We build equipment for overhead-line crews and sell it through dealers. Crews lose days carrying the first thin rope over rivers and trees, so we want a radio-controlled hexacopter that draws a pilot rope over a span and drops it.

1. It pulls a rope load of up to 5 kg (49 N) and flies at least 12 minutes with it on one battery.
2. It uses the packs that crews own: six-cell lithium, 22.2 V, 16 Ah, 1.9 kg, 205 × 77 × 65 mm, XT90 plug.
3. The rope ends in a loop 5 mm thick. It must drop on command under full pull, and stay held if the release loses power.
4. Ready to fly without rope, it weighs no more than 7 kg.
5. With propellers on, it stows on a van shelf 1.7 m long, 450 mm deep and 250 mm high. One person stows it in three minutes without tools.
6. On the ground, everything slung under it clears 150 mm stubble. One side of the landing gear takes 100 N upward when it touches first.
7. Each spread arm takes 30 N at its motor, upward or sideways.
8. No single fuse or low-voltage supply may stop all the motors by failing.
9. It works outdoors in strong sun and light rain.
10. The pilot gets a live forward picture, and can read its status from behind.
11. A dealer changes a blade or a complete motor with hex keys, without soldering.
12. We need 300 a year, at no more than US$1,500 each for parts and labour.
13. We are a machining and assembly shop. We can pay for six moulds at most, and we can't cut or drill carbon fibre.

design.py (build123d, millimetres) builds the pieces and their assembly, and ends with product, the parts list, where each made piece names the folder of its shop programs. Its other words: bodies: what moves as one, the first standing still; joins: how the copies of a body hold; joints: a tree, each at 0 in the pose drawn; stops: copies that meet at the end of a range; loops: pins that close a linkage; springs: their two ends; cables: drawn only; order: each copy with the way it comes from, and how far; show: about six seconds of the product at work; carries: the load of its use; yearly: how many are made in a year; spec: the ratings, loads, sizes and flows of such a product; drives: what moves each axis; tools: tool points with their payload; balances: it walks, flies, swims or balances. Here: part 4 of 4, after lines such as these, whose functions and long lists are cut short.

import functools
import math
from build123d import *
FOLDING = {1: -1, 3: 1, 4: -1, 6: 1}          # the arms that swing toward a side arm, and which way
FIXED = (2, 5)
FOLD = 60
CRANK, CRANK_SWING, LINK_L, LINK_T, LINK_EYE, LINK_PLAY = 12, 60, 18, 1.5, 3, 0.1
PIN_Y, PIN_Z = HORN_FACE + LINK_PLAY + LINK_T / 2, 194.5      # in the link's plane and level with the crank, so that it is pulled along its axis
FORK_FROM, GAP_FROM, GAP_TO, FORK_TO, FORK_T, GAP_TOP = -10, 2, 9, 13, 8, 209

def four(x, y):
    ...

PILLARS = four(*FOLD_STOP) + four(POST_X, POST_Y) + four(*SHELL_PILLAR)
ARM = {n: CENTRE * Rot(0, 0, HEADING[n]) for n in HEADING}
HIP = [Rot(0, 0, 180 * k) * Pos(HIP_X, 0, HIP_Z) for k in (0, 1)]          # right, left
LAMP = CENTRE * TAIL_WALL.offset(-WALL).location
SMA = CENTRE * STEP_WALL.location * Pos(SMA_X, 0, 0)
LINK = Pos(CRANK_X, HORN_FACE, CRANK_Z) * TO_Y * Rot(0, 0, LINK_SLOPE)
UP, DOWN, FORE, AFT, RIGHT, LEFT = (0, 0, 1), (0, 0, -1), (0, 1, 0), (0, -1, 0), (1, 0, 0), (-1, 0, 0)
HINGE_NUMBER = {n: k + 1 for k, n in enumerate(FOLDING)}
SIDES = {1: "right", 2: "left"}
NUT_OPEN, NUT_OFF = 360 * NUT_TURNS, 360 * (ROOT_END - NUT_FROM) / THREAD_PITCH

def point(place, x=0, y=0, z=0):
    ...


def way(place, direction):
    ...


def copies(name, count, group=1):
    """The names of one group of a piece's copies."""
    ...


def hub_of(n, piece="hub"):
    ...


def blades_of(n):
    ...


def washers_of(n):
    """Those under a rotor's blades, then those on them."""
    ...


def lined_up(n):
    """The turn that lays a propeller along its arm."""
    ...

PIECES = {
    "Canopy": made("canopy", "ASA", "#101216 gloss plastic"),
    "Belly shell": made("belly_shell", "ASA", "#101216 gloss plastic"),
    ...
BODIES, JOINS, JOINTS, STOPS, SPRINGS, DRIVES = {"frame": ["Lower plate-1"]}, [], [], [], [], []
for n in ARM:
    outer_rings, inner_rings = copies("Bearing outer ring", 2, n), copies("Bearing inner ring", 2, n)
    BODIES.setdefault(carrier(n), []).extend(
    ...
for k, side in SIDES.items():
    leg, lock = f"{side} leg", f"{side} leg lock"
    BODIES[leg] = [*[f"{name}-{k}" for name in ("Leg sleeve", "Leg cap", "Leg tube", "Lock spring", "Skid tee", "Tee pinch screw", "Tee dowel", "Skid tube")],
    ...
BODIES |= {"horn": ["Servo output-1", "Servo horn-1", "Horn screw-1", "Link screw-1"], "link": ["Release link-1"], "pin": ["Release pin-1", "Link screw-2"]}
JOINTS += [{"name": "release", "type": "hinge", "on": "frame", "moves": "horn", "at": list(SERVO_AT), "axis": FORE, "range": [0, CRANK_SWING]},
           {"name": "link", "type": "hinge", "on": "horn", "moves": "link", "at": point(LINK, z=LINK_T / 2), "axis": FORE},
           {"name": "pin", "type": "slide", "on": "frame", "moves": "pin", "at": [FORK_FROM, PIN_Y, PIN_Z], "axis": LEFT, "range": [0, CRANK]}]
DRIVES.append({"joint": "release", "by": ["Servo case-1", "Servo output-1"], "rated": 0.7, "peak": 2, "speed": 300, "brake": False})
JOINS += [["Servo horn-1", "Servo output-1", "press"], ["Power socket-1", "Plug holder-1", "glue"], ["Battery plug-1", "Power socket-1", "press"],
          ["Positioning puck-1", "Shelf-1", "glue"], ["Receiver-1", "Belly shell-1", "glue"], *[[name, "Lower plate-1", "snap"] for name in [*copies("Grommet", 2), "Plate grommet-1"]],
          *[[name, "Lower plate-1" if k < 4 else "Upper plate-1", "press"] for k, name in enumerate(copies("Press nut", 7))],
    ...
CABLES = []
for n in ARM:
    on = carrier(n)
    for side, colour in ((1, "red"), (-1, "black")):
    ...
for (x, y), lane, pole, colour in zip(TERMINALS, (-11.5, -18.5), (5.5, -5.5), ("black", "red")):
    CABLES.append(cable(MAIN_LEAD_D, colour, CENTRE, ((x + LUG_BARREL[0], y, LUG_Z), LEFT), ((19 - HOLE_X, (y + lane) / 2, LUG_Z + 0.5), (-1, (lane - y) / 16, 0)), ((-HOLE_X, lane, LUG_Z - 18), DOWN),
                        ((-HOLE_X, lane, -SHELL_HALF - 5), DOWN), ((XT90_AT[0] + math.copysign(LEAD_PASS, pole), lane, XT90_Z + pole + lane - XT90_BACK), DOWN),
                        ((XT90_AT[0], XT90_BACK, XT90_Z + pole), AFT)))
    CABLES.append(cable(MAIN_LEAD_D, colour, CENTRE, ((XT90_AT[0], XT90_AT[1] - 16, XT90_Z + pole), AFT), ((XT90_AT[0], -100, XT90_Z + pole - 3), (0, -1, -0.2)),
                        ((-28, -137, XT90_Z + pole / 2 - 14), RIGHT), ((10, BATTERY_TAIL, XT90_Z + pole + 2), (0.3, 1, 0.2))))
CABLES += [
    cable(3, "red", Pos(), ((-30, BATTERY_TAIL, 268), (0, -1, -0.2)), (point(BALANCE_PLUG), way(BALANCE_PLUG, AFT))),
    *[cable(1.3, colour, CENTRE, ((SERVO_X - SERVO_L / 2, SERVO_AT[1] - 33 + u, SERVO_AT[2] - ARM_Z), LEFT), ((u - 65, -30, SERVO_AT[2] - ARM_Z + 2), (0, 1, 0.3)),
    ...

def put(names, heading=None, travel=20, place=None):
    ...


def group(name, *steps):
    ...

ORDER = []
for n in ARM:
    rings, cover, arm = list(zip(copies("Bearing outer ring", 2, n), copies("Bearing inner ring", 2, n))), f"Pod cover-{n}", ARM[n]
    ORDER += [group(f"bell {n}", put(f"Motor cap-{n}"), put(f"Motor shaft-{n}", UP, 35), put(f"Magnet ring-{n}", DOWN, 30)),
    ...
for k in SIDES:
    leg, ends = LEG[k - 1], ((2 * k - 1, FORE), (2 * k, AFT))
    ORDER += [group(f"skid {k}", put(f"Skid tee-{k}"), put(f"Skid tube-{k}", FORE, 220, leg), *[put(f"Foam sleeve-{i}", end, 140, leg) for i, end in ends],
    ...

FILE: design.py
ORDER += [
    group("board", put("Power board-1"), put(copies("Arm socket", 6), UP), put(copies("Main terminal", 2), UP)),
    group("deck", put("Upper plate-1"), put(copies("Fold bumper", 4, 2), DOWN), put(copies("Press nut", 7)[4:], DOWN)),
    group("canopy", put("Canopy-1"), put(copies("Canopy insert", 4), DOWN, 30)),
    group("belly", put("Belly shell-1"), put("Lamp lens-1", DOWN, 20, LAMP), put("Lamp board-1", DOWN, 20, LAMP), put(copies("Lamp screw", 2), UP, 20, LAMP),
          put(copies("Lamp nut", 2), DOWN, 20, LAMP), {"put": ["Video transmitter-1"], "path": [[12 * v for v in way(SMA, DOWN)], [0, 0, 45]]}, put("Socket nut-1", UP, 20, SMA), put("Receiver-1", UP, 45)),
    group("servo", put(["Servo case-1", "Servo output-1"]), put(copies("Case screw", 4), AFT)),
    group("release", put("Release fork-1"), put("Pin bush-1", LEFT), put("Pin bush-2", LEFT), put("Pin bush-3", RIGHT), put("Release pin-1", LEFT, 35), put("@servo", AFT, 30),
          put(copies("Servo screw", 4), AFT, 40), put("Servo horn-1", FORE), put("Horn screw-1", FORE), put("Release link-1", FORE), put(copies("Link screw", 2), FORE)),
    group("holder", put("Plug holder-1"), put("Power socket-1", AFT, 30)),
    group("tray", put("Battery tray-1"), put("@release", DOWN), put(copies("Fork screw", 3), UP), put("Camera bracket-1", DOWN), put(copies("Bracket screw", 2), UP),
          put(copies("Bracket nut", 2), DOWN, 30), put("Camera-1", FORE, 30), put("Camera screw-1", RIGHT), put("Camera screw-2", LEFT), put(copies("Battery mat", 3), UP),
          put("@holder", UP), put("Holder screw-1", DOWN)),
    *[group(f"saddle {n}", put(f"Tube saddle-{2 * k + 1}"), put(f"Arm dowel-{n}", DOWN)) for k, n in enumerate(FIXED)],
    put("Lower plate-1"), put(copies("Fold bumper", 4), UP), put(copies("Press nut", 4), DOWN), put("Plate grommet-1", DOWN), put(copies("Leg block", 2), DOWN), put(copies("Block screw", 8), UP),
    *[put(f"@jaw {n}", UP) for n in FOLDING], put(copies("Jaw screw", 8), DOWN),
    *[put(f"@saddle {n}", UP) for n in FIXED], put(copies("Tube saddle", 4)[1::2], UP), put(copies("Saddle screw", 8), DOWN), put(copies("Pillar", len(PILLARS)), UP, 40)]
for k, n in enumerate(FIXED):                  # each arm is fast before the next is picked up
    ORDER += [put(f"@arm {n}", UP, 40), put(copies("Saddle cap", 2, k + 1), UP), put(copies("Clamp screw", 4, k + 1), UP, 25)]
for n, k in HINGE_NUMBER.items():
    ORDER += [put(f"@arm {n}", RIGHT, 70, ARM[n]), put(f"Pivot screw-{k}", DOWN)]
ORDER += [
    put("@deck", UP, 30), put(copies("Jaw screw", 8, 2), UP), put(copies("Saddle screw", 8, 2), UP), put(copies("Pivot screw", 4, 2), UP),
    put(copies("Washer", 4, 2), UP), put(copies("Post screw", 4), UP, 50), put(copies("Washer", 4, 3), DOWN), put(copies("Cage post", 4), DOWN),
    put(copies("Spacer", 4), UP, 40), put("@board", UP, 40), put(copies("Board screw", 4), UP, 40), put(copies("Arm plug", 6), UP, 35),
    put("@belly", DOWN, 130), put(copies("Grommet", 2), DOWN)]
for k in SIDES:                                # the cheeks' nuts are tightened with the lock in both its seats
    hip = HIP[k - 1]
    ORDER += [put(f"@leg {k}", DOWN), put(copies("Cheek screw", 2, k), AFT, 50, hip), put(copies("Cheek washer", 2, k), FORE, 20, hip), put(copies("Cheek nut", 2, k), FORE, 20, hip)]
# The tray's leads come up through the grommets: the servo's and the camera's plugs first, then the lugs. All are connected through the open hatch.
ORDER += [put("@tray", DOWN, 50), put(copies("Tray foot", 4), DOWN), put(copies("Tray screw", 4), DOWN, 50), put(copies("Main lug", 2), UP, 35), put(copies("Terminal screw", 2), UP, 35),
          put("Shelf-1", UP), put(copies("Shelf screw", 3), UP), put(copies("Damping pad", 4), UP), put("Flight controller-1", UP), put("Positioning puck-1", UP),
          put("@canopy", UP, 50), put(copies("Washer", 4), DOWN),
          *[{"put": [name], "path": [[0, 0, -48], [x, y, 0]]} for name, (x, y) in zip(copies("Shell screw", 4), four(90, 90))]]
for n in ARM:
    ORDER += [put(hub_of(n), UP), put(copies("Hub screw", 2, n), UP), put(copies("Blade spacer", 2, n), UP), put(washers_of(n)[:2], UP), put(blades_of(n), UP),
              put(washers_of(n)[2:], UP), put(copies("Wave washer", 2, n), UP), put(hub_of(n, "hub plate"), UP), put(copies("Blade screw", 2, n), UP)]
ORDER += [put("Battery-1", FORE, 190), {"put": copies("Battery strap", 2), "in_place": "threaded"}, put("Antenna-1", UP, 20, SMA), put("Battery plug-1", AFT), put("Balance plug-1", AFT)]


def spin(turns):
    return {f"rotor {n}": 360 * turns + lined_up(n) for n in ARM}


def each_hinge(joint, value):
    return {f"{joint} {n}": value for n in FOLDING}


product = {
    "name": "Power line stringing hexacopter",
    "yearly": 300,
    "pieces": PIECES,
    "bodies": BODIES,
    "joins": JOINS,
    "joints": JOINTS,
    "stops": STOPS,
    "loops": [{"between": ["link", "pin"], "at": point(LINK, LINK_L, 0, LINK_T / 2), "axis": FORE}],
    "springs": SPRINGS,
    "drives": DRIVES,
    "tools": [{"on": "Release pin-1", "at": [(GAP_FROM + GAP_TO) / 2, PIN_Y, PIN_Z], "payload_kg": 5}],
    "balances": True,
    "cables": CABLES,
    "order": ORDER,
    "show": [{"move": spin(1.2), "seconds": 1.2}, {"move": spin(3.8) | {"release": CRANK_SWING}, "seconds": 1.4, "steady": True}, {"move": spin(5) | {"release": 0}, "seconds": 1.2},
             {"move": each_hinge("lock", NUT_OPEN), "seconds": 0.4}, {"move": each_hinge("fold", FOLD), "seconds": 1}, {"move": each_hinge("fold", 0), "seconds": 1},
             {"move": each_hinge("lock", 0), "seconds": 0.4}],
    "carries": [{"on": ["Release pin-1"], "newtons": 49}],
    "spec": {"grams": 5300, "size": [None, None, 400], "volts": 22.2, "watts": 1290, "run_hours": 0.2,
             "loads": [{"on": f"Motor base-{n}", "newtons": 30, "way": UP} for n in (1, 2)],
             "work": [{"drive": "release", "by": "motor", "out": "pin", "travel": CRANK, "newtons": 40, "rated": 700}]}}
